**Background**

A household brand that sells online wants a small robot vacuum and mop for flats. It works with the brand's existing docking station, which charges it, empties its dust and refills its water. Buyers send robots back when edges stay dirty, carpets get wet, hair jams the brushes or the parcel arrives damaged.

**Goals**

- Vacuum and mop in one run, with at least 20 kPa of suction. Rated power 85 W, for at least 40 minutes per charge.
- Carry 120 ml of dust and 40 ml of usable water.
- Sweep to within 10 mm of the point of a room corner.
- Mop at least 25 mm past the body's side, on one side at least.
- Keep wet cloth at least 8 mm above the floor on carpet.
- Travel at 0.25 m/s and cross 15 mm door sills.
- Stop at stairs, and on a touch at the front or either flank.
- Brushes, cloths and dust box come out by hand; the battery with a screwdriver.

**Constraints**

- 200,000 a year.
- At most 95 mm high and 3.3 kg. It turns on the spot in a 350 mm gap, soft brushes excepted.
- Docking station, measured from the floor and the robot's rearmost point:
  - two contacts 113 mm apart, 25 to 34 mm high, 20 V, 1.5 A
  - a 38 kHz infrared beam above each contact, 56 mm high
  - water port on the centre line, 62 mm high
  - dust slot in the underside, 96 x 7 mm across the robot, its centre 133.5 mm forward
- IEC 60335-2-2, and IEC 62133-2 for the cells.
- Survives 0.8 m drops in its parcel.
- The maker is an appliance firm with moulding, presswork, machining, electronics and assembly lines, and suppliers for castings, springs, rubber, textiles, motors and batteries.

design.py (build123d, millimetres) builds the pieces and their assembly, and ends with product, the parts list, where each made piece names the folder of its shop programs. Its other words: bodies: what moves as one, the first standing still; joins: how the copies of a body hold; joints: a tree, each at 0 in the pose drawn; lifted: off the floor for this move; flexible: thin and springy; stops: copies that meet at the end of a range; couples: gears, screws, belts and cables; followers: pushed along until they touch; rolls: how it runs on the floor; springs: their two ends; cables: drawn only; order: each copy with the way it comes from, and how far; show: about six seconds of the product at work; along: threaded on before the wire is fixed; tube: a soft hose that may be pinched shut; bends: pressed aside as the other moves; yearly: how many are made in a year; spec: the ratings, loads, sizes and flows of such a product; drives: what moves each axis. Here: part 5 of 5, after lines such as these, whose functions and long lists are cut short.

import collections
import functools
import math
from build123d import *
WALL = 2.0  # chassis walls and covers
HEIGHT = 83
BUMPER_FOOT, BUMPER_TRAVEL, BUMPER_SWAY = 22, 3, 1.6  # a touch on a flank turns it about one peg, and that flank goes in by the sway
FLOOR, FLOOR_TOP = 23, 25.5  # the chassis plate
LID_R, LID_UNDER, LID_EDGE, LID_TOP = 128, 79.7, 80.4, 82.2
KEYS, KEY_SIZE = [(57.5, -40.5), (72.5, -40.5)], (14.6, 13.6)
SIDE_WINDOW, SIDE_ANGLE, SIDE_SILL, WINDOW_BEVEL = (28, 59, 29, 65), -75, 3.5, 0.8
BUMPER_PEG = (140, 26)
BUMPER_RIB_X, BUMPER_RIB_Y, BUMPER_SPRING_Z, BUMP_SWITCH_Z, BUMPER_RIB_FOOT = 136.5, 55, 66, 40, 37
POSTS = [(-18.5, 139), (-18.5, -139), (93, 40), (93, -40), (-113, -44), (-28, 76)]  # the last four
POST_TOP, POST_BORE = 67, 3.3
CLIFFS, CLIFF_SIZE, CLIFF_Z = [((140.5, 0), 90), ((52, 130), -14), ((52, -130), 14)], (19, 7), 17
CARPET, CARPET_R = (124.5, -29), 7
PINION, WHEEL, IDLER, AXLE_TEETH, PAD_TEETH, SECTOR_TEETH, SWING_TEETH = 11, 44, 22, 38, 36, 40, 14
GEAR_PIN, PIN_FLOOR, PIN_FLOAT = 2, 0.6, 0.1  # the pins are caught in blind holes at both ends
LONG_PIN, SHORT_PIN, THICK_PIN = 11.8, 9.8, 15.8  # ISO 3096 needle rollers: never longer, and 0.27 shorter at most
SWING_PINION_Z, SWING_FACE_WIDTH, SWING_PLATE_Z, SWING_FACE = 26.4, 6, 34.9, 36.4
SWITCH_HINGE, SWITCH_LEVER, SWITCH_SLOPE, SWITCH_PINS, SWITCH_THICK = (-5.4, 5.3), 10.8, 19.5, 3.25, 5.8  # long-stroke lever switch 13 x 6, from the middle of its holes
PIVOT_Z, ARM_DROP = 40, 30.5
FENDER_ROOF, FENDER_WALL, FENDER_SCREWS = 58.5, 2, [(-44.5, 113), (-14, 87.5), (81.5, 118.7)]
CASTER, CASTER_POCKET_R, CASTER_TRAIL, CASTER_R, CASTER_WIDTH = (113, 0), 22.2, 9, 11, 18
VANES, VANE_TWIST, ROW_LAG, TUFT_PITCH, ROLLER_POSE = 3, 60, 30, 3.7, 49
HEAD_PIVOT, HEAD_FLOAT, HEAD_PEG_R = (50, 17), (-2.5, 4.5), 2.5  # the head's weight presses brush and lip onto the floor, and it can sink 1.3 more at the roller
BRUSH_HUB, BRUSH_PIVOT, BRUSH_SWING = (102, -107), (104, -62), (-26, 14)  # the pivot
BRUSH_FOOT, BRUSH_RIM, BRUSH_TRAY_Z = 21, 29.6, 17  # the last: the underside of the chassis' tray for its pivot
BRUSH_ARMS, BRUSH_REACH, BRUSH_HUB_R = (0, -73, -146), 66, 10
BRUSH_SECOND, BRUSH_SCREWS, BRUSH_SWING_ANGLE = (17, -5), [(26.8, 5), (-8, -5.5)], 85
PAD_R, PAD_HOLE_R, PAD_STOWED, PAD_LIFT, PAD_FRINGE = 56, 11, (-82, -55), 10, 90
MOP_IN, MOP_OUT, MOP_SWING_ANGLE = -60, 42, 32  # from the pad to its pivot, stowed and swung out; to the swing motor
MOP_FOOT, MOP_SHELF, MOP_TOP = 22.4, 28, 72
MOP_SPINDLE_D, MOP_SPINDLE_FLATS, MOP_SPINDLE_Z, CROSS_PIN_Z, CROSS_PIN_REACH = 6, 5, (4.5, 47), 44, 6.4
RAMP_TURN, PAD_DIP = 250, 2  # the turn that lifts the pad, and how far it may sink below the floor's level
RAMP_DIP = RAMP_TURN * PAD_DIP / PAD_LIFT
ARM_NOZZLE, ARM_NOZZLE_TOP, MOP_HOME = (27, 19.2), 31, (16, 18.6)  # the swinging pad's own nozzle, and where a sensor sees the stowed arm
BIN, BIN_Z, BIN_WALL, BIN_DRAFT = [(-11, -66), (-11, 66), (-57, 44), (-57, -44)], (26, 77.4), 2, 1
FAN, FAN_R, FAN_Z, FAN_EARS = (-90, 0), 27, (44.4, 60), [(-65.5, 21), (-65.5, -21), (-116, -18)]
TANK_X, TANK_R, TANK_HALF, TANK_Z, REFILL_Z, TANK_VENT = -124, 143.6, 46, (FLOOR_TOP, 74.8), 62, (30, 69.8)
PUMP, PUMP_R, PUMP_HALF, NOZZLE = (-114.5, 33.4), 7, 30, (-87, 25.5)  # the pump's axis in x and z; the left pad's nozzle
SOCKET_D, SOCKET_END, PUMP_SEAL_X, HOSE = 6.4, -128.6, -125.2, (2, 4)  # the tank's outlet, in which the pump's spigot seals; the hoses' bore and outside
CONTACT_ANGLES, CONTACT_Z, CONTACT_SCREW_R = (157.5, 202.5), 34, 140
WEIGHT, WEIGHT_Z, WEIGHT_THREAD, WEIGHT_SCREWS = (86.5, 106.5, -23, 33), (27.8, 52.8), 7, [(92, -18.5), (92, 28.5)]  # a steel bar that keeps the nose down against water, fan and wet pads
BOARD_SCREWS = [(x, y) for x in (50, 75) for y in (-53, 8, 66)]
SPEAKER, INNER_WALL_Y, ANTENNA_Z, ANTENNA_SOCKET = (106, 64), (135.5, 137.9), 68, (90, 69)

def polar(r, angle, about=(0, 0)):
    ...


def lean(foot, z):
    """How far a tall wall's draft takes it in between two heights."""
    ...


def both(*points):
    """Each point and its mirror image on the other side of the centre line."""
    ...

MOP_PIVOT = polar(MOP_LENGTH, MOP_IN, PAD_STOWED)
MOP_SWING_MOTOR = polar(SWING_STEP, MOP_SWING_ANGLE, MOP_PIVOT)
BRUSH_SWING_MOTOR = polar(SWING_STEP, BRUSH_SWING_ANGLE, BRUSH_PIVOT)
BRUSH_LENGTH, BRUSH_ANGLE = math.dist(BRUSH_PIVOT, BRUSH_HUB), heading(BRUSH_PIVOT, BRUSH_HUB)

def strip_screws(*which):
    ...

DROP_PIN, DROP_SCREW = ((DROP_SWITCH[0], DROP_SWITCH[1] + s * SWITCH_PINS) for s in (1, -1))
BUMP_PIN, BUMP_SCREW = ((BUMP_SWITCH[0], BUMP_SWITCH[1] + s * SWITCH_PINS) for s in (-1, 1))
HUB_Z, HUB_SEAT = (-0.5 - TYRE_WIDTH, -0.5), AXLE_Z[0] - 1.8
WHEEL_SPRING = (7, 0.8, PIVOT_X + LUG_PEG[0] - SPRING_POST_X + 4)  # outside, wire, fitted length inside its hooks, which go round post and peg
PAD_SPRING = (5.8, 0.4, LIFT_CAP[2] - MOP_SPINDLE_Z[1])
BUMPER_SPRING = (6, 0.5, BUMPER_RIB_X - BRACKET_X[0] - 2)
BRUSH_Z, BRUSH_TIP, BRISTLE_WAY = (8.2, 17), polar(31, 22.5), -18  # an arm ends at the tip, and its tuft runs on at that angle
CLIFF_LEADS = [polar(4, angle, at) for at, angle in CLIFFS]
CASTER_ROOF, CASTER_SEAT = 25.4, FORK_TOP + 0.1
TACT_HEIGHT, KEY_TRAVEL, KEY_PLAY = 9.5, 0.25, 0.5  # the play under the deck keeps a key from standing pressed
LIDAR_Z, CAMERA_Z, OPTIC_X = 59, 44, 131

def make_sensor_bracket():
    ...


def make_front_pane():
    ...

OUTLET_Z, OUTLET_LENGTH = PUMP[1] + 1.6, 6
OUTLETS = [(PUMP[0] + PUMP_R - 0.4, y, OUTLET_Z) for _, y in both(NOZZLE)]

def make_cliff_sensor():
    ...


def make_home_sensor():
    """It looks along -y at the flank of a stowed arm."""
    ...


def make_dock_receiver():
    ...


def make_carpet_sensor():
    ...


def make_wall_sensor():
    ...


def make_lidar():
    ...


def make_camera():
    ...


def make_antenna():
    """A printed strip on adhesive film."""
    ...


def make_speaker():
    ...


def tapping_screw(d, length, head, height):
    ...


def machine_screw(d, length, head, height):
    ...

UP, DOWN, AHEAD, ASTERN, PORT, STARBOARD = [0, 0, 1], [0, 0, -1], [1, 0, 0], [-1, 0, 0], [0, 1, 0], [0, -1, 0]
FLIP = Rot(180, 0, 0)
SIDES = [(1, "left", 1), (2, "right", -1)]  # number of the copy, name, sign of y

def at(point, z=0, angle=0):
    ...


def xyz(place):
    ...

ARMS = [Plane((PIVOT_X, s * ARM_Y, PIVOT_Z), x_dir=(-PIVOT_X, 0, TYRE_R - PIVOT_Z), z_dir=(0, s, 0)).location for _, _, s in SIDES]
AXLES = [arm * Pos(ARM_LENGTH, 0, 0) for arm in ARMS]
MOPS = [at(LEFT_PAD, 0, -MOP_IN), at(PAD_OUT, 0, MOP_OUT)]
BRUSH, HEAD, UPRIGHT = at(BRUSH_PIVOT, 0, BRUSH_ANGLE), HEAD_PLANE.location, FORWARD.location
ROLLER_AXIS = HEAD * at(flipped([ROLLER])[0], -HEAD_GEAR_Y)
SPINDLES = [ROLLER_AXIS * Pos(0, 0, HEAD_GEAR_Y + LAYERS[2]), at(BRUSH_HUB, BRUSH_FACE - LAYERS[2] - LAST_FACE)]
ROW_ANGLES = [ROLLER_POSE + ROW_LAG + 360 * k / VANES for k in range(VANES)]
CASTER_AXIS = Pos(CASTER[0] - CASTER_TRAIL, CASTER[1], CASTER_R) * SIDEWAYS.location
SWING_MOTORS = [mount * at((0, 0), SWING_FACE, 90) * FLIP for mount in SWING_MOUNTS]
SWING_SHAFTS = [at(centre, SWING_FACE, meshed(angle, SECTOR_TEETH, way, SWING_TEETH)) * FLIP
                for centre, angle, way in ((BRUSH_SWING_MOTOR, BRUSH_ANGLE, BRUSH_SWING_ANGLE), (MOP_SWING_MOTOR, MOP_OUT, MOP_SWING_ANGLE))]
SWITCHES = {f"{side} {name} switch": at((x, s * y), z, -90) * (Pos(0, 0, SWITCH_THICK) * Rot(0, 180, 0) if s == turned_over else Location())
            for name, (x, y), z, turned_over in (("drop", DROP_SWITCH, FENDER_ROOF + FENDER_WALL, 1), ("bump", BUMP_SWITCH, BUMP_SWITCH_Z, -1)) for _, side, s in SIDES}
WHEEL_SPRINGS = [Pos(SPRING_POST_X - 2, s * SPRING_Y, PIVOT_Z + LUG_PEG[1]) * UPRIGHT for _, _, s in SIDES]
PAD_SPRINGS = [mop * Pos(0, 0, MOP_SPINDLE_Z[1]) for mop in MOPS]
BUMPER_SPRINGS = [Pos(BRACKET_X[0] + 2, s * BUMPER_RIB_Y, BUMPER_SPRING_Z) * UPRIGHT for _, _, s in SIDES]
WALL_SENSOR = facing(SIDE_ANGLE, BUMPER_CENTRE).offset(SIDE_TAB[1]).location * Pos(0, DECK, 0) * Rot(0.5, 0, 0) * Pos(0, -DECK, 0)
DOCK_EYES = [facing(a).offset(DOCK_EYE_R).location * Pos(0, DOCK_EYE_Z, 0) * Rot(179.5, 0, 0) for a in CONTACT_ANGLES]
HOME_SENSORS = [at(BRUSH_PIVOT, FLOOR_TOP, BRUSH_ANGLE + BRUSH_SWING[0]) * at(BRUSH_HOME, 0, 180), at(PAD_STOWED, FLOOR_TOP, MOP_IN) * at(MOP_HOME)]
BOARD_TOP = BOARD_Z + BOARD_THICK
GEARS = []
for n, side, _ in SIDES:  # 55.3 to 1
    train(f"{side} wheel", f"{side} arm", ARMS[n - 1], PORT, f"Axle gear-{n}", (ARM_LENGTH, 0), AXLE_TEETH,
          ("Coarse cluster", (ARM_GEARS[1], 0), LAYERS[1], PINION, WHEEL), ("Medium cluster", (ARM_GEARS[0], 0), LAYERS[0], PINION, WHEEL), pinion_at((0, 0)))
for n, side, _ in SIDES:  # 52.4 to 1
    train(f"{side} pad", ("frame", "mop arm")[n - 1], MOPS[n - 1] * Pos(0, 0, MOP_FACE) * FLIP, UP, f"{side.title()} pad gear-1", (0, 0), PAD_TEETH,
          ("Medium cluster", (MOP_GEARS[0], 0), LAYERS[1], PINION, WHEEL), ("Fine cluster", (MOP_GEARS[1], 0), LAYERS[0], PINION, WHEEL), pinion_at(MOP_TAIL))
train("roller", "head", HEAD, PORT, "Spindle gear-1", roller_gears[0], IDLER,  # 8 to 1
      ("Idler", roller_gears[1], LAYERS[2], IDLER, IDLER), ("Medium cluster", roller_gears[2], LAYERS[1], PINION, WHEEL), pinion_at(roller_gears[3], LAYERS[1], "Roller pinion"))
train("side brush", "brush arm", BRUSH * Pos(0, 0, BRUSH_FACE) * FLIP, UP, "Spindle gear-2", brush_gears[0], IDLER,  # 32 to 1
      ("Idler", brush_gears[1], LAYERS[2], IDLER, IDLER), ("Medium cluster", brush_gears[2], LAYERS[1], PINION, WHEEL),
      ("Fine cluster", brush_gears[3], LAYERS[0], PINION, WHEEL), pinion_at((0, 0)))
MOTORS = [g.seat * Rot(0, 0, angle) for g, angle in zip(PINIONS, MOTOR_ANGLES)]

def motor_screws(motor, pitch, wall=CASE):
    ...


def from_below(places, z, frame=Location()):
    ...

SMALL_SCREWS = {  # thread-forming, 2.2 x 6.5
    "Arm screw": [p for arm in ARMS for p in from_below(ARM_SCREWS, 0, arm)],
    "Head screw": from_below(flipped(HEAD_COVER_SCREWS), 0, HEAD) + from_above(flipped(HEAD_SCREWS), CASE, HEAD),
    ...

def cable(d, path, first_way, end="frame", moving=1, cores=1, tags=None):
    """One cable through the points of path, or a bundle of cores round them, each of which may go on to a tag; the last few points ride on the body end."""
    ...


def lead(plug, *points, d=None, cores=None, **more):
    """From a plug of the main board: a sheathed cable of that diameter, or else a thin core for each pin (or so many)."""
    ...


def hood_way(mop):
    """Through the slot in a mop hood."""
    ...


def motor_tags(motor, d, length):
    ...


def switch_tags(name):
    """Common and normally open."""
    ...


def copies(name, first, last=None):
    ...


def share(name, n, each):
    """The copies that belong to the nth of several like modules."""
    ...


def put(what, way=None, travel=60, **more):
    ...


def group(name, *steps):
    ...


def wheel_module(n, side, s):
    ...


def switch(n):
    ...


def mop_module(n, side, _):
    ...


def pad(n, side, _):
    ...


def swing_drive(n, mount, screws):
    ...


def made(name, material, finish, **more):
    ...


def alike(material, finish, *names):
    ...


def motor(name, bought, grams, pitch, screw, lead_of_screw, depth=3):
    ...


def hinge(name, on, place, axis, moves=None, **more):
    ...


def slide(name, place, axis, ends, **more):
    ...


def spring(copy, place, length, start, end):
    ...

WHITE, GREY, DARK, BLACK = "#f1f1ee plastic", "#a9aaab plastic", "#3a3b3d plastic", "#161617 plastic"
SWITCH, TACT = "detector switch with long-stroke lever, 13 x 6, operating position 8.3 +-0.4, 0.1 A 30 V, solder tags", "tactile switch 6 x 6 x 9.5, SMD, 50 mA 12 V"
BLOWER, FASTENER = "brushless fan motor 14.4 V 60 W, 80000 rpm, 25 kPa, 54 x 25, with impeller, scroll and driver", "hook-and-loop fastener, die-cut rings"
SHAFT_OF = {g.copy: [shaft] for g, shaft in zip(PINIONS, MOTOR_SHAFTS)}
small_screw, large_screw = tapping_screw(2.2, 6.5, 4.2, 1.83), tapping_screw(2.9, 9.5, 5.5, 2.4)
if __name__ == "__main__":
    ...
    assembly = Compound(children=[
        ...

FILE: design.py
        *[at(p, 0, a) * make_cliff_sensor() for p, a in CLIFFS],  # Cliff sensor
        at(CARPET) * make_carpet_sensor(),  # Carpet sensor-1
        *[place * make_home_sensor() for place in HOME_SENSORS],  # Home sensor
        *[place * make_dock_receiver() for place in DOCK_EYES],  # Dock receiver
        WALL_SENSOR * make_wall_sensor(),  # Wall sensor-1
        UPRIGHT * make_sensor_bracket(),  # Sensor bracket-1
        UPRIGHT * make_front_pane(),  # Front pane-1
        UPRIGHT * make_lidar(),  # Lidar-1
        UPRIGHT * make_camera(),  # Camera-1
        Pos(0, INNER_WALL_Y[0] + lean(FLOOR_TOP, ANTENNA_Z), ANTENNA_Z) * Rot(89.5, 0, 0) * make_antenna(),  # Antenna-1
        at(SPEAKER, FLOOR_TOP) * make_speaker(),  # Speaker-1
        *[place * machine_screw(2.5, 4, 5, 2.1) for m, pitch in zip(MOTORS, (17, 17, 17, 17, 16)) for place in motor_screws(m, pitch)],  # Motor screw
        *[place * machine_screw(2, 4, 4, 1.6) for place in motor_screws(MOTORS[5], 12)],  # Brush motor screw
        *[place * machine_screw(1.6, 3, 3.2, 1.3) for m in SWING_MOTORS for place in motor_screws(m, 9, SWING_FACE - SWING_PLATE_Z)],  # Swing motor screw
        *[axle * Pos(0, 0, HUB_SEAT) * FLIP * machine_screw(2, 6, 4, 1.6) for axle in AXLES],  # Hub screw
        *[at(p, z + SWITCH_THICK) * tapping_screw(1.7, 9.5, 3.2, 1.4) for screw, z in ((DROP_SCREW, FENDER_ROOF + FENDER_WALL), (BUMP_SCREW, BUMP_SWITCH_Z)) for p in both(screw)],  # Switch screw
        *[at((x, s * y), PIVOT_Z + WALL) * large_screw for _, _, s in SIDES for x, y in FENDER_SCREWS],  # Fender screw
        *[place * machine_screw(3, 10, 5.6, 2.4) for place in from_below(WEIGHT_SCREWS, FLOOR)],  # Weight screw
        *[place * large_screw for place in from_below(POSTS, POST_TOP - WALL)],  # Shell screw
        *[place * small_screw for place in SMALL_SCREWS["Arm screw"]],  # Arm screw
        *[place * small_screw for place in SMALL_SCREWS["Head screw"]],  # Head screw
        *[place * small_screw for place in SMALL_SCREWS["Collar screw"]],  # Collar screw
        *[place * small_screw for place in SMALL_SCREWS["Battery screw"]],  # Battery screw
        *[place * small_screw for place in SMALL_SCREWS["Brush screw"]],  # Brush screw
        *[place * small_screw for place in SMALL_SCREWS["Mop screw"]],  # Mop screw
        *[place * small_screw for place in SMALL_SCREWS["Swing screw"]],  # Swing screw
        *[place * small_screw for place in SMALL_SCREWS["Optic screw"]],  # Optic screw
        *[place * small_screw for place in SMALL_SCREWS["Bracket screw"]],  # Bracket screw
        *[place * small_screw for place in SMALL_SCREWS["Contact screw"]],  # Contact screw
        *[place * small_screw for place in SMALL_SCREWS["Duct screw"]],  # Duct screw
        *[place * small_screw for place in SMALL_SCREWS["Inlet screw"]],  # Inlet screw
        *[place * small_screw for place in SMALL_SCREWS["Fan screw"]],  # Fan screw
        *[place * small_screw for place in SMALL_SCREWS["Board screw"]],  # Board screw
        *[place * small_screw for place in SMALL_SCREWS["Cover screw"]],  # Cover screw
        *[place * small_screw for place in SMALL_SCREWS["Strip screw"]],  # Strip screw
    ])

product = {
    "name": "Robot vacuum and mop",
    "yearly": 200000,
    "pieces": {
        **alike("PC-ABS", WHITE, "Chassis", "Upper shell", "Lid", "Bumper"),
        **alike("ABS", WHITE, "Key", "Long strip", "Short strip", "Front cover", "Hatch", "Rear cover", "Left fender", "Right fender",
                  "Brush frame", "Swing mount", "Mop hood", "Mop guard", "Tank", "Tank plate"),
        **alike("ABS", GREY, "Roller housing", "Bellows collar", "Roller guard", "Bin lid"),
        **alike("acetal (POM)", WHITE, "Brush cover", "Mop plate"), **alike("acetal (POM)", GREY, "Roller gear cover"),
        **alike("ABS", BLACK, "Sensor bracket", "Fan duct", "Inlet frame", "Exhaust duct", "Caster fork", "Pad disc", "Roller tube", "Roller drive end", "Roller idle end", "Bearing block"),
        **alike("PA6-GF30", BLACK, "Left wheel arm", "Right wheel arm", "Arm cover", "Wheel hub"), **alike("PA6-GF30", GREY, "Roller gear plate"),
        **alike("PA6", BLACK, "Caster wheel"), **alike("PA6", WHITE, "Brush arm", "Mop base"),
        **alike("PA6", "#e6dfc8 plastic", "Fine cluster", "Coarse cluster", "Idler", "Left pad gear", "Right pad gear", "Brake shoe"),
        **alike("acetal (POM)", "white plastic", "Medium cluster", "Axle gear", "Spindle gear", "Lift cap", "Drive dog"),
        **alike("TPU", GREY, "Side brush", "Nose band", "Mop guard edge"),
        **made("Tyre", "TPU", "black rubber"), **made("Roller sleeve", "TPU", "#3f9b52 plastic"), **made("Bellows", "rubber EPDM", "black rubber"),
        **made("Bin", "PC", "clear"), **made("Front pane", "PC", "#8d8f91 plastic"),
        **alike("alloy steel 42CrMo4", "steel", "Motor pinion", "Roller pinion", "Swing pinion", "Clutch hub"),
        **made("Axle", "stainless steel 304", "stainless steel"), **made("Spindle", "stainless steel 304", "stainless steel"),
        **made("Caster stem", "stainless steel 304", "stainless steel"), **made("Pad spindle", "stainless steel 430", "stainless steel"),
        **made("Wheel spring", "spring steel", "steel"), **made("Bumper spring", "spring steel", "steel"), **made("Pad spring", "stainless steel 304", "stainless steel"),
        **made("Contact", "phosphor bronze", "nickel"), **made("Main board", "FR4", "green"), **made("Counterweight", "mild steel S235", "blackened steel"),
        **made("Port door", "rubber EPDM", WHITE), **made("Inlet flap", "rubber NBR", DARK), **made("Emptying flap", "rubber NBR", DARK),
        **made("Guard strip", "rubber EPDM", DARK), **made("Scraper", "rubber EPDM", DARK), **made("Pad backing", "felt", "#55565a felt"),
        **alike("foam", "black foam", "Bin gasket", "Lid seal", "Duct gasket", "Fan gasket", "Exhaust foam", "Battery pad"),
        **motor("Wheel motor", "DC motor 370, 14.4 V, 6000 rpm, 4.5 mN m, with Hall encoder", (57, 0.4), 17, 2.5, 0.45),
        **motor("Pad motor", "DC motor 370, 14.4 V, 9000 rpm, 4.5 mN m", (52, 0.4), 17, 2.5, 0.45),
        **motor("Roller motor", "DC motor 385, 14.4 V, 9500 rpm, 8 mN m", (78, 0.4), 16, 2.5, 0.45),
        **motor("Brush motor", "DC motor FK-130, 12 V, 11000 rpm, 1.2 mN m", (17, 0.4), 12, 2, 0.4),
        **motor("Swing motor", "micro metal gear motor N20 with encoder, 12 V, 30 rpm", (12, 0.7), 9, 1.6, 0.35, 2),
        "Tolerance ring": {"bought": "tolerance ring 5 x 6, spring steel, for a slip torque of 0.17 N m", "finish": "steel", "material": "spring steel", "grams": 0.15, "flexible": True},
        "Garter spring": {"bought": "garter spring 7.6 x 1.5, stainless wire 0.35, 9 N as fitted", "finish": "stainless steel", "material": "stainless spring steel 301", "grams": 0.2, "flexible": True},
        "Fan case": {"bought": BLOWER, "finish": BLACK, "material": "PA6-GF30", "grams": 112},
        "Fan impeller": {"bought": BLOWER, "finish": BLACK, "material": "PA6-GF30", "grams": 28},
        "Pump": {"bought": "twin metering water pump 12 V 2 W, 14 x 60", "finish": DARK, "material": "PBT-GF30", "grams": 32},
        "Hose": {"bought": "silicone hose 2 x 4", "finish": "clear", "material": "silicone", "grams": 0.2, "tube": HOSE[1]},
        "Nozzle": {"bought": "barbed elbow 2.4, polypropylene", "finish": WHITE, "material": "PP", "grams": 0.15},
        "Refill valve": {"bought": "silicone duckbill valve 7 x 10", "finish": DARK, "material": "silicone", "grams": 0.2},
        "Vent membrane": {"bought": "self-adhesive ePTFE vent 7.6", "finish": "white paper", "material": "fabric", "grams": 0.01},
        "Filter": {"bought": "pleated filter element E11, 72 x 48 x 7", "finish": "white paper", "material": "paper", "grams": 9},
        "Battery": {"bought": "lithium-ion pack 4S2P 18650, 14.4 V 5200 mAh, with protection board and thermistor, in a case with two screw ears", "finish": "#2d62b5 plastic", "grams": 400},
        "Battery header": {"bought": "blade connector for battery packs, 4 poles, 3.96 pitch, 10 A", "finish": BLACK, "grams": 0.7},
        "Lidar": {"bought": "solid-state line lidar module, 5 V 1.5 W", "finish": BLACK, "grams": 30},
        "Camera": {"bought": "obstacle camera module with lamp, USB, 5 V 1 W", "finish": BLACK, "grams": 14},
        "Wall sensor": {"bought": "line-laser wall sensor module, 3.3 V 0.3 W", "finish": "#232426 plastic", "grams": 7},
        "Cliff sensor": {"bought": "infrared reflex sensor module, 3.3 V 20 mA", "finish": BLACK, "grams": 1.2},
        "Carpet sensor": {"bought": "ultrasonic floor sensor module 300 kHz with driver, amplifier and logic output, 3.3 V 10 mA, 14 x 10", "finish": "#d2d3d3 plastic", "grams": 2.5},
        "Home sensor": {"bought": "infrared reflex switch module, 3 mm range, 3.3 V 5 mA", "finish": BLACK, "grams": 0.2},
        "Dock receiver": {"bought": "infrared receiver module 38 kHz with window, 3.3 V 1 mA", "finish": BLACK, "grams": 0.7},
        "Antenna": {"bought": "Wi-Fi film antenna 2.4 GHz, 24 x 8, with coaxial lead", "finish": BLACK, "grams": 0.6},
        "Speaker": {"bought": "Mylar loudspeaker 28 mm, 8 ohm, 1 W", "finish": BLACK, "grams": 5.5},
        "Switch case": {"bought": SWITCH, "finish": BLACK, "grams": 0.5}, "Switch lever": {"bought": SWITCH, "finish": "stainless steel", "grams": 0.1},
        "Key switch": {"bought": TACT, "finish": BLACK, "grams": 0.25}, "Key switch button": {"bought": TACT, "finish": BLACK, "grams": 0.08},
        "Hook tape": {"bought": FASTENER, "finish": BLACK, "material": "fabric", "grams": 0.6}, "Loop fleece": {"bought": FASTENER, "finish": "#4a4b4e felt", "material": "fabric", "grams": 2},
        "Pad pile": {"bought": "tufted microfibre cloth, 4 pile", "finish": "#6c6d70 felt", "material": "fabric", "grams": 7},
        "Bristle tuft": {"bought": "bundle of nylon filaments 0.15", "finish": GREY, "material": "PA6", "grams": 0.2, "flexible": True},
        "Bristle row": {"bought": "nylon strip brush, 10 high", "finish": BLACK, "material": "PA6", "grams": 1.5},
        "Axle bush": {"bought": "sintered bronze bush 5 x 9 x 5"}, "Spindle bush": {"bought": "sintered bronze bush 4 x 8 x 4"}, "Roller bush": {"bought": "sintered bronze bush 3 x 6 x 4"},
        **{name: {"bought": f"needle roller ISO 3096, {d} x {length}, hardened and ground", "finish": "steel", "material": "bearing steel 100Cr6", "grams": grams} for name, d, length, grams in (
            ("Gear pin", GEAR_PIN, LONG_PIN, 0.29), ("Short gear pin", GEAR_PIN, SHORT_PIN, 0.24), ("Thick gear pin", 3, THICK_PIN, 0.87))},
        **{name: {"bought": f"grooved pin {kind}, stainless", "finish": "stainless steel", "material": "stainless steel 304", "grams": grams} for name, kind, grams in (
            ("Roller pin", "ISO 8741, 3 x 14", 0.75), ("Cross pin", "ISO 8745, 2.5 x 10", 0.38))},
        "Deck magnet": {"bought": "MAGNET 6x2"}, "Lid magnet": {"bought": "MAGNET 6x2"}, "Pad magnet": {"bought": "MAGNET 5x2"},
        "Caster pin": {"bought": "ISO2338 3x22", "finish": "stainless steel"}, "Caster ring": {"bought": "ORING 2.8x1"}, "Pump seal": {"bought": "ORING 4x1.5"},
        # the machine screws come with a locking patch; a hub's screw only keeps it on the hexagon that drives it
        "Weight screw": {"bought": "ISO7045 M3x10"}, "Hub screw": {"bought": "ISO7045 M2x6"}, "Motor screw": {"bought": "ISO7045 M2.5x4"}, "Brush motor screw": {"bought": "ISO7045 M2x4"}, "Swing motor screw": {"bought": "ISO7045 M1.6x3"},
        "Fender screw": {"bought": "TAPPING 2.9x9.5"}, "Shell screw": {"bought": "TAPPING 2.9x9.5"}, "Switch screw": {"bought": "TAPPING 1.7x9.5"},
        **{name: {"bought": "TAPPING 2.2x6.5"} for name in SMALL_SCREWS},
    },

    "bodies": {
        "frame": ["Chassis-1"],
        **{f"{side} arm": [f"{side.title()} wheel arm-1", f"Arm cover-{n}", f"Wheel motor-{n}", f"Short gear pin-{n}", f"Thick gear pin-{n}", *share("Axle bush", n, 2),
                           *share("Motor screw", n, 2), *share("Arm screw", n, 3)] for n, side, _ in SIDES},
        **{f"{side} wheel": [f"Tyre-{n}", f"Wheel hub-{n}", f"Hub screw-{n}", f"Axle-{n}", f"Axle gear-{n}"] for n, side, _ in SIDES},
        "caster": ["Caster fork-1", "Caster stem-1", "Caster ring-1", "Caster pin-1"],
        "caster wheel": ["Caster wheel-1"],
        "head": ["Roller housing-1", "Roller gear plate-1", "Roller gear cover-1", "Roller motor-1", "Spindle bush-1", "Bearing block-1", "Roller bush-1", "Roller guard-1", "Guard strip-1",
                 "Scraper-1", "Bellows collar-1", *copies("Collar screw", 1, 2), *copies("Gear pin", 8, 9), *copies("Motor screw", 9, 10), *copies("Head screw", 1, 4)],
        "roller": ["Roller tube-1", "Roller sleeve-1", "Roller drive end-1", "Roller idle end-1", "Roller pin-1", "Spindle-1", "Spindle gear-1", "Drive dog-1", *copies("Bristle row", 1, VANES)],
        "brush arm": ["Brush arm-1", "Brush cover-1", "Nose band-1", "Brush motor-1", "Spindle bush-2", *copies("Gear pin", 5, 7), *copies("Brush motor screw", 1, 2),
                      *copies("Brush screw", 1, 2)],
        "side brush": ["Side brush-1", "Spindle-2", "Spindle gear-2", *copies("Bristle tuft", 1, 3)],
        "mop arm": ["Mop base-2", "Mop plate-2", "Mop hood-2", "Pad motor-2", "Garter spring-2", *copies("Brake shoe", 3, 4), "Mop guard-1", "Mop guard edge-1", *copies("Gear pin", 3, 4), *copies("Motor screw", 7, 8),
                    *copies("Mop screw", 7, 12)],
        **{f"{side} pad gear": [f"{side.title()} pad gear-1", f"Lift cap-{n}", f"Pad spring-{n}"] for n, side, _ in SIDES},
        **{f"{side} pad": [f"{name}-{n}" for name in ("Pad spindle", "Cross pin", "Pad disc", "Pad magnet", "Hook tape", "Loop fleece", "Pad backing", "Pad pile")] for n, side, _ in SIDES},
        **{g.body: [g.copy, *SHAFT_OF.get(g.copy, [])] for g in GEARS},
        **{f"{name} swing pinion": [f"Swing pinion-{n}", f"Tolerance ring-{n}", f"Clutch hub-{n}", f"Swing motor shaft-{n}"] for n, name in ((1, "brush"), (2, "mop"))},
        "fan": ["Fan impeller-1"],
        "bumper": ["Bumper-1", "Long strip-1", "Short strip-1", *copies("Strip screw", 1, len(strip_screws()))],
        **{name: [f"Switch lever-{n}"] for n, name in enumerate(SWITCHES, 1)},
        **{f"key {n}": [f"Key-{n}", f"Key switch button-{n}"] for n in (1, 2)},
        "lid": ["Lid-1", *copies("Lid magnet", 1, 3)],
        "bin": ["Bin-1", "Bin lid-1", "Lid seal-1", "Filter-1", "Inlet flap-1", "Emptying flap-1"],
    },
    "joins": [
        *[[pinion_copy, shaft, "glue"] for pinion_copy, (shaft,) in SHAFT_OF.items()],
        *[join for n, side, _ in SIDES for join in (
            [f"Axle gear-{n}", f"Axle-{n}", "press"], [f"Tyre-{n}", f"Wheel hub-{n}", "overmould"],
            [f"Axle bush-{2 * n - 1}", f"{side.title()} wheel arm-1", "press"], [f"Axle bush-{2 * n}", f"Arm cover-{n}", "press"],
            [f"Cross pin-{n}", f"Pad spindle-{n}", "press"], [f"Pad magnet-{n}", f"Pad disc-{n}", "glue"], [f"Pad magnet-{n}", f"Pad spindle-{n}", "magnet"],
            [f"Hook tape-{n}", f"Pad disc-{n}", "glue"], [f"Loop fleece-{n}", f"Pad backing-{n}", "sew"], [f"Pad pile-{n}", f"Pad backing-{n}", "sew"],
            [f"Spindle gear-{n}", f"Spindle-{n}", "press"], [f"Clutch hub-{n}", f"Swing motor shaft-{n}", "glue"],
            [f"Tolerance ring-{n}", f"Clutch hub-{n}", "press"], [f"Swing pinion-{n}", f"Tolerance ring-{n}", "press"],
            [f"Key switch-{n}", "Main board-1", "solder"], [f"Key-{n}", f"Key switch button-{n}", "press"])],
        ["Hose-1", "Pump-1", "press"], ["Hose-1", "Nozzle-1", "press"], ["Nozzle-1", "Chassis-1", "press"],
        ["Caster stem-1", "Caster fork-1", "press"], ["Caster pin-1", "Caster fork-1", "snap"], ["Spindle bush-1", "Roller gear plate-1", "press"],
        ["Roller sleeve-1", "Roller tube-1", "overmould"], *[[row, "Roller sleeve-1", "glue"] for row in copies("Bristle row", 1, VANES)],
        ["Roller drive end-1", "Roller tube-1", "glue"], ["Roller idle end-1", "Roller tube-1", "glue"], ["Roller pin-1", "Roller idle end-1", "press"], ["Roller bush-1", "Bearing block-1", "press"],
        ["Drive dog-1", "Spindle-1", "press"], ["Side brush-1", "Spindle-2", "snap"],  # each on a hexagon, with a bead in its groove
        ["Roller guard-1", "Roller housing-1", "snap"], ["Roller guard-1", "Roller gear cover-1", "snap"],
        ["Guard strip-1", "Roller guard-1", "glue"], ["Scraper-1", "Roller guard-1", "glue"], ["Bellows-1", "Inlet frame-1", "glue"], ["Bin gasket-2", "Inlet frame-1", "glue"],
        ["Spindle bush-2", "Brush arm-1", "press"], ["Nose band-1", "Brush arm-1", "glue"],
        *[["Side brush-1", tuft, "overmould"] for tuft in copies("Bristle tuft", 1, 3)], ["Mop guard edge-1", "Mop guard-1", "overmould"],
        ["Bin lid-1", "Bin-1", "snap"], *[[copy, "Bin-1", "glue"] for copy in ("Lid seal-1", "Inlet flap-1", "Emptying flap-1")],
        ["Bin gasket-1", "Fan duct-1", "glue"], ["Fan gasket-1", "Fan duct-1", "glue"], ["Exhaust foam-1", "Exhaust duct-1", "glue"],
        ["Tank plate-1", "Tank-1", "weld"], ["Refill valve-1", "Tank-1", "press"], ["Vent membrane-1", "Tank plate-1", "glue"],
        ["Hatch-1", "Chassis-1", "snap"], ["Port door-1", "Rear cover-1", "glue"], ["Battery header-1", "Main board-1", "solder"],
        *[[copy, "Chassis-1", "glue"] for copy in ("Duct gasket-1", "Battery pad-1", "Speaker-1", "Antenna-1", "Carpet sensor-1", *copies("Cliff sensor", 1, 3), *copies("Home sensor", 1, 2))],
        *[[copy, "Upper shell-1", "glue"] for copy in ("Wall sensor-1", *copies("Dock receiver", 1, 2))], ["Front pane-1", "Sensor bracket-1", "glue"],
        *[[f"{name} magnet-{k}", piece, "glue"] for name, piece in (("Deck", "Upper shell-1"), ("Lid", "Lid-1")) for k in (1, 2, 3)],
    ],
    "joints": [
        *[hinge(f"{side} drop", "frame", ARMS[n - 1], STARBOARD, f"{side} arm", range=[0, ARM_DROP], lifted=True) for n, side, _ in SIDES],
        *[hinge(f"{side} wheel", f"{side} arm", AXLES[n - 1], PORT) for n, side, _ in SIDES],
        hinge("caster", "frame", at(CASTER, CASTER_SEAT + 5), UP),
        hinge("caster wheel", "caster", CASTER_AXIS, PORT),
        hinge("head float", "frame", Pos(HEAD_PIVOT[0], 0, HEAD_PIVOT[1]), PORT, "head", range=list(HEAD_FLOAT), lifted=True, holds_by="load"),  # the floor carries the head
        hinge("roller", "head", ROLLER_AXIS, PORT),
        hinge("brush swing", "frame", at(BRUSH_PIVOT, BRUSH_FOOT), UP, "brush arm", range=list(BRUSH_SWING)),
        hinge("side brush", "brush arm", SPINDLES[1], UP),
        hinge("mop swing", "frame", at(MOP_PIVOT, MOP_SHELF), UP, "mop arm", range=[MOP_IN - MOP_OUT, 0]),
        *[hinge(f"{side} pad", ("frame", "mop arm")[n - 1], MOPS[n - 1] * Pos(0, 0, MOP_SHELF), UP, f"{side} pad gear") for n, side, _ in SIDES],
        # the lift has no motor of its own: the pad's motor, run backward, works it; a pad sinks to its lower stop only off the floor
        *[{"name": f"{side} pad lift", "type": "screw", "on": f"{side} pad gear", "moves": f"{side} pad", "at": xyz(MOPS[n - 1] * Pos(0, 0, CROSS_PIN_Z)), "axis": UP,
           "pitch": -s * PAD_LIFT * 360 / RAMP_TURN, "range": sorted((s * RAMP_DIP, -s * RAMP_TURN)), "lifted": True} for n, side, s in SIDES],
        *[hinge(g.body, g.carrier, g.place, g.axis) for g in GEARS],
        *[hinge(f"{name} swing pinion", "frame", place, UP) for name, place in zip(("brush", "mop"), SWING_SHAFTS)],
        hinge("fan", "frame", at(FAN, FAN_Z[1]), UP),
        slide("bumper", at((BUMPER_PEG[0], 0), FLOOR), ASTERN, [0, BUMPER_TRAVEL]),
        *[hinge(name, "frame", place * at(SWITCH_HINGE, SWITCH_THICK / 2), [round(-v) for v in Plane(place).z_dir], range=[0, SWITCH_SLOPE - 2]) for name, place in SWITCHES.items()],
        *[slide(f"key {n}", at(KEYS[n - 1], BOARD_TOP + 3), DOWN, [0, KEY_TRAVEL]) for n in (1, 2)],
        slide("lid", Pos(0, 0, LID_UNDER), UP, [0, 90], loose=True),
        slide("bin", Pos(-34, 0, BIN_Z[1]), UP, [0, 60], comes_out=True, holds_by="hand", after={"lid": 90}),
    ],
    "stops": [
        *[{"joint": f"{side} drop", "at": end, "between": [f"{side.title()} wheel arm-1", f"{side.title()} fender-1"]} for _, side, _ in SIDES for end in (0, ARM_DROP)],
        {"joint": "head float", "at": HEAD_FLOAT[0], "between": ["Roller housing-1", "Rear cover-1"]}, {"joint": "head float", "at": HEAD_FLOAT[1], "between": ["Roller housing-1", "Chassis-1"]},
        *[{"joint": f"{side} pad lift", "at": end, "between": [f"Cross pin-{n}", f"{side.title()} pad gear-1"]} for n, side, s in SIDES for end in (s * RAMP_DIP, -s * RAMP_TURN)],
        {"joint": "bumper", "at": 0, "between": ["Long strip-1", "Chassis-1"]}, {"joint": "bumper", "at": BUMPER_TRAVEL, "between": ["Bumper-1", "Chassis-1"]},
        {"joint": "bin", "at": 0, "between": ["Bin-1", "Chassis-1"]},
    ],
    "couples": [
        *[{"follows": g.body, "drive": g.drive, "ratio": g.ratio, "between": [g.copy, g.mate]} for g in GEARS],
        *[{"follows": f"{name} swing pinion", "drive": f"{name} swing", "ratio": -SECTOR_TEETH / SWING_TEETH, "between": [f"Swing pinion-{n}", sector_copy]}
          for n, name, sector_copy in ((1, "brush", "Brush arm-1"), (2, "mop", "Mop base-2"))],
    ],
    "followers": [{"joint": name, "between": [f"Switch lever-{n}", pusher], "toward": -1}
                  for n, (name, pusher) in enumerate(zip(SWITCHES, ("Left wheel arm-1", "Right wheel arm-1", "Bumper-1", "Bumper-1")), 1)],
    "springs": [s for n, side, _ in SIDES for s in (
        spring(f"Wheel spring-{n}", WHEEL_SPRINGS[n - 1], WHEEL_SPRING[2], "frame", f"{side} arm"),
        spring(f"Pad spring-{n}", PAD_SPRINGS[n - 1], PAD_SPRING[2], f"{side} pad", f"{side} pad gear"),
        spring(f"Bumper spring-{n}", BUMPER_SPRINGS[n - 1], BUMPER_SPRING[2], "frame", "bumper"))],
    # the bellows' cuff is clamped on the housing's spout and rides with it, while only the fold bends
    "bends": [["Bellows-1", "Roller housing-1"], ["Bellows-1", "Bellows collar-1"], *[[tuft, "Roller guard-1"] for tuft in copies("Bristle tuft", 1, 3)]],
    "rolls": {"along": AHEAD, "wheels": [["left wheel", "Tyre-1"], ["right wheel", "Tyre-2"], ["caster wheel", "Caster wheel-1"]]},
    "drives": [  # the peaks are those of the board's current limits and of the swing drives' clutches
        *[{"joint": f"{side} wheel", "by": [f"Wheel motor-{n}", f"Wheel motor shaft-{n}"], "rated": 0.2, "peak": 0.8, "speed": 480} for n, side, _ in SIDES],
        *[{"joint": f"{side} pad", "by": [f"Pad motor-{n}", f"Pad motor shaft-{n}"], "rated": 0.18, "peak": 0.36, "speed": 900} for n, side, _ in SIDES],
        {"joint": "roller", "by": ["Roller motor-1", "Roller motor shaft-1"], "rated": 0.055, "peak": 0.17, "speed": 6000},
        {"joint": "side brush", "by": ["Brush motor-1", "Brush motor shaft-1"], "rated": 0.028, "peak": 0.12, "speed": 1600},
        *[{"joint": f"{name} swing", "by": [f"Swing motor-{n}", f"Swing motor shaft-{n}"], "rated": 0.16, "peak": 0.48, "speed": 60} for n, name in ((1, "brush"), (2, "mop"))],
        {"joint": "fan", "by": ["Fan case-1", "Fan impeller-1"], "rated": 0.006, "peak": 0.009, "speed": 480000},
    ],
    # Rails: 14.4 V 8 A from the battery through its blades and a 10 A fuse; 20 V 1.5 A from the dock's contacts to a charger chip, which fills even a flat pack by itself (16.8 V, 1.2 A).
    # A main switch feeds VBAT and so all else: the power key or the dock closes it, the controller holds it, and opens it on that key or a low pack. Off, the board takes 40 uA.
    # On VBAT: wheel (limited to 0.85 A), pad (0.6 A), side brush (0.45 A, sensed) and swing motors, each on an H-bridge; roller (cut off at 2 A by its shunt) and pump on low-side switches;
    # the fan (4.2 A, 6.3 peak, on a 10 A plug) has its own driver and takes a speed signal.
    # On 5 V 2 A, from a step-down converter and behind a load switch: mapping computer with Wi-Fi, lidar, camera and the speaker's amplifier.
    # On 3.3 V 0.8 A, from a regulator: controller, gyro, the wheels' and swing motors' encoders, dock receivers, wall, cliff, carpet and home sensors.
    # Drop switches, bumper switches and keys pull inputs of the controller low; on a drop switch it puts the bridges to sleep. Each cable bears its plug's name.
    "cables": [
        *lead("left wheel", (61.5, 85.5, 61.5), (78.5, 87.5, 59), (83, 84.5, 51), (81, 82, 45.5), (71.3, 80, 41), d=2.5, end="left arm"),
        *lead("right wheel", (62.5, -73.5, 62), (77.5, -77.5, 59), (80.5, -80.5, 52.5), (78, -81.5, 46), (71.3, -80, 41), d=2.5, end="right arm"),
        *lead("left drop", (69, 87, 65.5), (58, 93, 63.5), (44, 95, 62), (34, 95.5, 63), (30.5, 100, 64), tags=switch_tags("left drop")),
        *lead("right drop", (70.5, -78, 65.5), (59, -91, 63.5), (44, -95, 62), (34, -95.5, 63), (30.5, -100, 64), tags=switch_tags("right drop")[::-1]),
        *lead("left cliff", (44, 90, 64), (45, 108, 73), (50, 124, 72), (56, 129, 58), (*CLIFF_LEADS[1], 40), (*CLIFF_LEADS[1], FLOOR)),
        *lead("right cliff", (44, -84, 63), (45.5, -109, 73.5), (53.5, -122.5, 73), (58, -127.5, 57.5), (*CLIFF_LEADS[2], 40), (*CLIFF_LEADS[2], FLOOR)),
        *lead("wall sensor", (30, -79, 66.5), (35.5, -103.5, 72), (49, -116.5, 72.5), (63.5, -123.5, 72), (64, -130.5, 59.5), (56.3, -132.8, 54)),
        *lead("roller", (6, 20, 62.5), (2.5, 25, 61), (4.8, 35.2, 58), d=2.5, end="head"),
        *lead("side brush", (92, -59.5, 65.5), (98, -60, 68), end="brush arm", tags=motor_tags(MOTORS[5], 20.1, 25)),
        *lead("brush swing", (106, -26, 63), (*polar(5, BRUSH_SWING_ANGLE, BRUSH_SWING_MOTOR), 63), cores=6),
        *lead("brush swing", (107, -23, 68), (102, -31, 72.5), (99, -46, 71), (92, -64, 72), (83, -70, 62), (78, -67.5, 45), xyz(HOME_SENSORS[0] * Pos(0, 1.5, 5)), d=1.4),  # its home sensor
        *lead("right bump", (97, -51, 63), (111, -48, 54), (117, -53.5, 45), tags=switch_tags("right bump")),
        *lead("left bump", (108, 32, 61), (112, 46, 50), (117, 54, 44), tags=switch_tags("left bump")[::-1]),
        *lead("lidar", (110, 20, 62), (122, 18, LIDAR_Z)),
        *lead("camera", (108, 8.4, 60.5), (114, 8, 50), (122, 8, CAMERA_Z + 2)),
        *lead("front cliff", (108.5, -2, 60), (114, -10, 44), (116.5, -10.5, 31.5), (133.5, -4.5, 29), (137.5, 0, 29.3), (140, 3.3, 26.5), (*CLIFF_LEADS[0], FLOOR)),
        *lead("carpet", (109.5, -11.5, 58), (110.5, -19, 39), (117.5, -24, 30.5), (122.5, -26.5, 28), (*CARPET, FLOOR)),
        *lead("speaker", (86, 86, 61), (98, 82, 48), (*SPEAKER, FLOOR_TOP + 5)),
        *lead("right pad", (4, -62, 65), (-6, -72, 68), (-21, -86, 70), (-24, -106, 70), (-33, -116, 68.5),  # with a loop for the arm's swing
             *hood_way(MOPS[1]), end="mop arm", moving=2, tags=motor_tags(MOTORS[3], 24.4, 30.8)[::-1]),
        *lead("mop swing", (4, -52, 63), (-4, -68, 63), (-18, -74, 63), (*polar(5, MOP_SWING_ANGLE, MOP_SWING_MOTOR), 63), cores=6),
        *lead("mop swing", (4, -52, 59), (-4, -69, 55), (-20, -71, 48), (-40, -61, 40), (-53, -57.5, 36), xyz(HOME_SENSORS[1] * Pos(0, 1.5, 5)), d=1.4),  # its home sensor
        *lead("left pad", (4, 11, 65.5), (-5, 30.5, 72), (-6, 62.5, 69), (-19, 80, 74), (-29, 103.5, 68), *hood_way(MOPS[0]), tags=motor_tags(MOTORS[2], 24.4, 30.8)),
        *lead("fan", (3, -17, 66), (-3, -40, 72.5), (-8, -66, 72.5), (-24, -68, 73), (-58, -50, 74.3), (-68, -28, 73), (-78, -13, 69), d=3),
        *lead("pump", (3, -3.5, 68), (-7, -30, 73), (-8, -66, 68.5), (-24, -66, 68), (-55, -50, 69.5), (-65, -33.5, 59.5), (-90.5, -31.5, 46.5), (-107, -34, 36.5), (PUMP[0], -PUMP_HALF, PUMP[1])),
        *lead("contacts", (2, -38, 60.5), (-2.5, -52, 57.5), (-10.5, -63.5, 61.5), (-21.5, -65, 64), (-56.5, -51.5, 63), (-65, -29, 58.5), (-86, -31.5, 57.5), (-110, -33, 52),
             (-118.5, -39, 47), (-120, -48, 42), (*polar(CONTACT_SCREW_R - 4, CONTACT_ANGLES[1]), CONTACT_Z + 1.1), d=1.6),
        *lead("contacts", (4, -29, 59), (-6, 10, 60), (-7, 50, 62), (-10, 66, 62), (-24, 65, 63), (-55, 48, 64), (-65, 32, 55), (-88, 31, 40), (-108, 38, 37),
             (*polar(CONTACT_SCREW_R - 4, CONTACT_ANGLES[0]), CONTACT_Z + 1.1), d=1.6),
        *lead("dock receivers", (3, -19, 63.5), (-4, 10, 64), (-6, 50, 65.5), (-10, 67.5, 65), (-24, 67, 66), (-55, 49, 67), (-65, 33, 58), (-75, 29, 47), (-89, 33.5, 39.5), (-110, 43, 39),
             (-119, 49.5, 39), (-126, 51, 44), xyz(DOCK_EYES[0] * Pos(0, 5, 2.5)), d=1.4),
        *lead("dock receivers", (3, -30, 64.5), (-4, -52, 65), (-10, -67, 65), (-23, -68, 66), (-56, -50, 66), (-65, -31, 63), (-86, -30.5, 62), (-108, -32, 58), (-118.5, -36.5, 54), (-120.5, -49, 49),
             (-127, -52, 46), xyz(DOCK_EYES[1] * Pos(0, 5, 2.5)), d=1.4),
        *[{**hose, "finish": "clear"} for hose in cable(HOSE[1], [  # the right pad's hose, with a loop for the arm's swing
            (OUTLETS[1][0] + 0.8, *OUTLETS[1][1:]), (-99, -25.5, OUTLET_Z), (-80, -31.3, 36), (-66, -35, 39), (-60.5, -47, 43), (-54, -60, 50), (-62, -76, 55),
            xyz(MOPS[1] * at(ARM_NOZZLE) * Pos(5, 3, ARM_NOZZLE_TOP + 17)), *(xyz(MOPS[1] * at(ARM_NOZZLE, ARM_NOZZLE_TOP + up)) for up in (4, -5))], AHEAD, "mop arm", 3)],
        *cable(1.1, [(*ANTENNA_SOCKET, BOARD_TOP + 3), (82, 72, 70.5), (55, 82, 72), (30, 98, 72), (23, 119, 72.5), (15, 133, 69.5), (9, INNER_WALL_Y[0], ANTENNA_Z)], (-1, 0.3, 1.5)),  # antenna
    ],
    "order": [
        put("Chassis-1"),
        put([*copies("Cliff sensor", 1, 3), "Carpet sensor-1", "Battery pad-1"], DOWN), put(copies("Home sensor", 1, 2), UP),
        put("Counterweight-1", UP), put(copies("Weight screw", 1, 2), DOWN),
        group("caster wheel", put("Caster wheel-1"), put("Caster pin-1", PORT)),
        group("caster", put("Caster fork-1"), put("Caster stem-1", UP), put("Caster ring-1", UP), put("@caster wheel", DOWN)),
        put("@caster", DOWN),
        group("roller spindle", put("Spindle-1"), put("Spindle gear-1", PORT)),
        group("bellows", put("Bellows-1"), put("Bellows collar-1", AHEAD)),
        group("head", put("Roller gear plate-1"), put(["Spindle bush-1", *copies("Gear pin", 8, 9)], PORT), put(["Roller motor-1", "Roller motor shaft-1"], STARBOARD),
              put([*copies("Motor screw", 9, 10), "Roller pinion-1"], PORT), put("Medium cluster-5", PORT), put("Idler-1", PORT), put("@roller spindle", PORT), put("Roller gear cover-1", PORT),
              put([*copies("Head screw", 1, 2), "Drive dog-1"], STARBOARD), put("Roller housing-1", STARBOARD, 180), put(copies("Head screw", 3, 4), PORT), put("@bellows", ASTERN),
              put(copies("Collar screw", 1, 2), ASTERN)),
        group("inlet", put("Inlet frame-1"), put("Bin gasket-2", ASTERN)),
        put("@head", DOWN, 90), put("@inlet", UP), put(copies("Inlet screw", 1, 2), UP),
        group("brush spindle", put("Spindle-2"), put("Spindle gear-2", UP)),
        group("brush cover", put("Brush cover-1"), put(["Brush motor-1", "Brush motor shaft-1"], UP), put([*copies("Brush motor screw", 1, 2), "Motor pinion-5"], DOWN)),
        group("brush arm", put("Brush arm-1"), put("Spindle bush-2", DOWN), put(copies("Gear pin", 5, 7), UP), put("@brush spindle", UP), put("Idler-2", UP),
              put("Medium cluster-6", UP), put("Fine cluster-3", UP), put("@brush cover", UP), put(copies("Brush screw", 1, 2), DOWN), put("Nose band-1", [*polar(1, BRUSH_ANGLE), 0], 20)),
        put("@brush arm", UP), *swing_drive(1, "Brush frame-1", copies("Swing screw", 1, 3)),
        *[step for side in SIDES for step in wheel_module(*side) + mop_module(*side)],
        group("mop guard", put("Mop guard-1"), put("Mop guard edge-1", DOWN)),
        put("@mop guard", DOWN), put([*copies("Mop screw", 5, 6), *copies("Mop screw", 11, 12)], DOWN),
        *swing_drive(2, "Swing mount-1", copies("Swing screw", 4, 5)),
        put(copies("Contact", 1, 2), UP), put(copies("Contact screw", 1, 2), UP),
        group("pump", put("Pump-1"), put("Pump seal-1", ASTERN), put("Hose-1", AHEAD), put("Nozzle-1", AHEAD)),
        group("water", put("Tank-1"), put("Tank plate-1", AHEAD), put("Refill valve-1", ASTERN), put("Vent membrane-1", AHEAD), put("@pump", AHEAD)),
        put("@water", UP, 80),
        group("fan duct", put("Fan duct-1"), put("Bin gasket-1", AHEAD), put("Fan gasket-1", UP)),
        put("Duct gasket-1", UP), put("@fan duct", UP), put("Exhaust duct-1", UP), put(copies("Duct screw", 1, 4), UP), put("Exhaust foam-1", UP),
        put(["Fan case-1", "Fan impeller-1"], UP), put(copies("Fan screw", 1, 3), UP),
        put(["Speaker-1", "Antenna-1"], UP), *switch(3), *switch(4),
        group("optics", put("Sensor bracket-1"), put("Front pane-1", AHEAD), put(["Lidar-1", "Camera-1"], ASTERN), put(copies("Optic screw", 1, 4), ASTERN)),
        put("@optics", UP), put(copies("Bracket screw", 1, 2), UP),
        group("board", put("Main board-1"), put("Battery header-1", DOWN), *[put([f"Key switch-{n}", f"Key switch button-{n}"], UP) for n in (1, 2)]),
        put("@board", UP), put(copies("Board screw", 1, len(BOARD_SCREWS)), UP), put(copies("Key", 1, 2), UP),
        group("upper shell", put("Upper shell-1"), put(copies("Deck magnet", 1, 3), UP), put("Wall sensor-1", [*polar(1, SIDE_ANGLE), 0], 20), put(copies("Dock receiver", 1, 2), AHEAD, 20)),
        put("@upper shell", UP, 80), put(copies("Shell screw", 1, len(POSTS)), DOWN, 80),
        put(copies("Bumper spring", 1, 2), AHEAD), put("Bumper-1", AHEAD, 170), put(["Long strip-1", "Short strip-1"], DOWN), put(copies("Strip screw", 1, len(strip_screws())), DOWN),
        group("rear cover", put("Rear cover-1"), put("Port door-1", DOWN)),
        put(["Front cover-1"], DOWN), put("@rear cover", DOWN), put(copies("Cover screw", 1, 6), DOWN), put("Battery-1", DOWN), put(copies("Battery screw", 1, 2), DOWN), put("Hatch-1", DOWN),
        group("bearing block", put("Bearing block-1"), put("Roller bush-1", PORT)),
        group("roller", put("Roller tube-1"), put("Roller sleeve-1", PORT, 150),
              *[put(f"Bristle row-{k + 1}", xyz(Rot(-90, 0, 0) * at(polar(1, angle + VANE_TWIST / 2))), 30) for k, angle in enumerate(ROW_ANGLES)], put("Roller drive end-1", PORT),
              put("Roller idle end-1", STARBOARD), put("Roller pin-1", STARBOARD), put("@bearing block", STARBOARD)),
        put("@roller", path=[[0, -3, 0], [0, 0, -60]]),
        group("guard", put("Roller guard-1"), put(["Guard strip-1", "Scraper-1"], DOWN)),
        put("@guard", DOWN),
        group("side brush", put("Side brush-1"), *[put(f"Bristle tuft-{k + 1}", [*polar(1, a + BRISTLE_WAY), -0.2], 20) for k, a in enumerate(BRUSH_ARMS)]),
        put("@side brush", DOWN), *[step for side in SIDES for step in pad(*side)],
        group("bin", put("Bin-1"), put("Inlet flap-1", UP), put("Emptying flap-1", DOWN), put(["Filter-1", "Lid seal-1"], UP), put("Bin lid-1", UP)),
        put("@bin", UP, 70),
        group("lid", put("Lid-1"), put(copies("Lid magnet", 1, 3), DOWN)),
        put("@lid", UP, 20),
    ],
    "show": [
        {"move": {"mop swing": MOP_IN - MOP_OUT, "brush swing": BRUSH_SWING[0], "left pad": -360, "right pad": 360, "side brush": 360, "roller": 720, "fan": 1440}, "seconds": 1.5},
        {"move": {"roll": 250, "left pad": -1080, "right pad": 1080, "side brush": 1440, "roller": 2880, "fan": 5760}, "seconds": 1.8, "steady": True},
        {"move": {"roll": 450, "mop swing": 0, "brush swing": 0, "left pad": -1800, "right pad": 1800, "side brush": 2520, "roller": 5040, "fan": 10080}, "seconds": 1.8, "steady": True},
        {"move": {"left pad": RAMP_TURN - 1800, "right pad": 1800 - RAMP_TURN, "left pad lift": -RAMP_TURN, "right pad lift": RAMP_TURN, "head float": HEAD_FLOAT[1], "bumper": BUMPER_TRAVEL},
         "seconds": 1},
    ],
    # Each nozzle drips through its pad disc's windows; the right one rides on the swinging arm, and its hose is among the cables.
    "spec": {"grams": 2900, "volts": 14.4, "watts": 85, "size": [None, None, HEIGHT],
             "flows": [{"of": "water", "bar": 0.1, "in": [TANK_X - 8, 0, REFILL_Z], "out": [*NOZZLE, FLOOR + 1], "bore": 1}]},
}
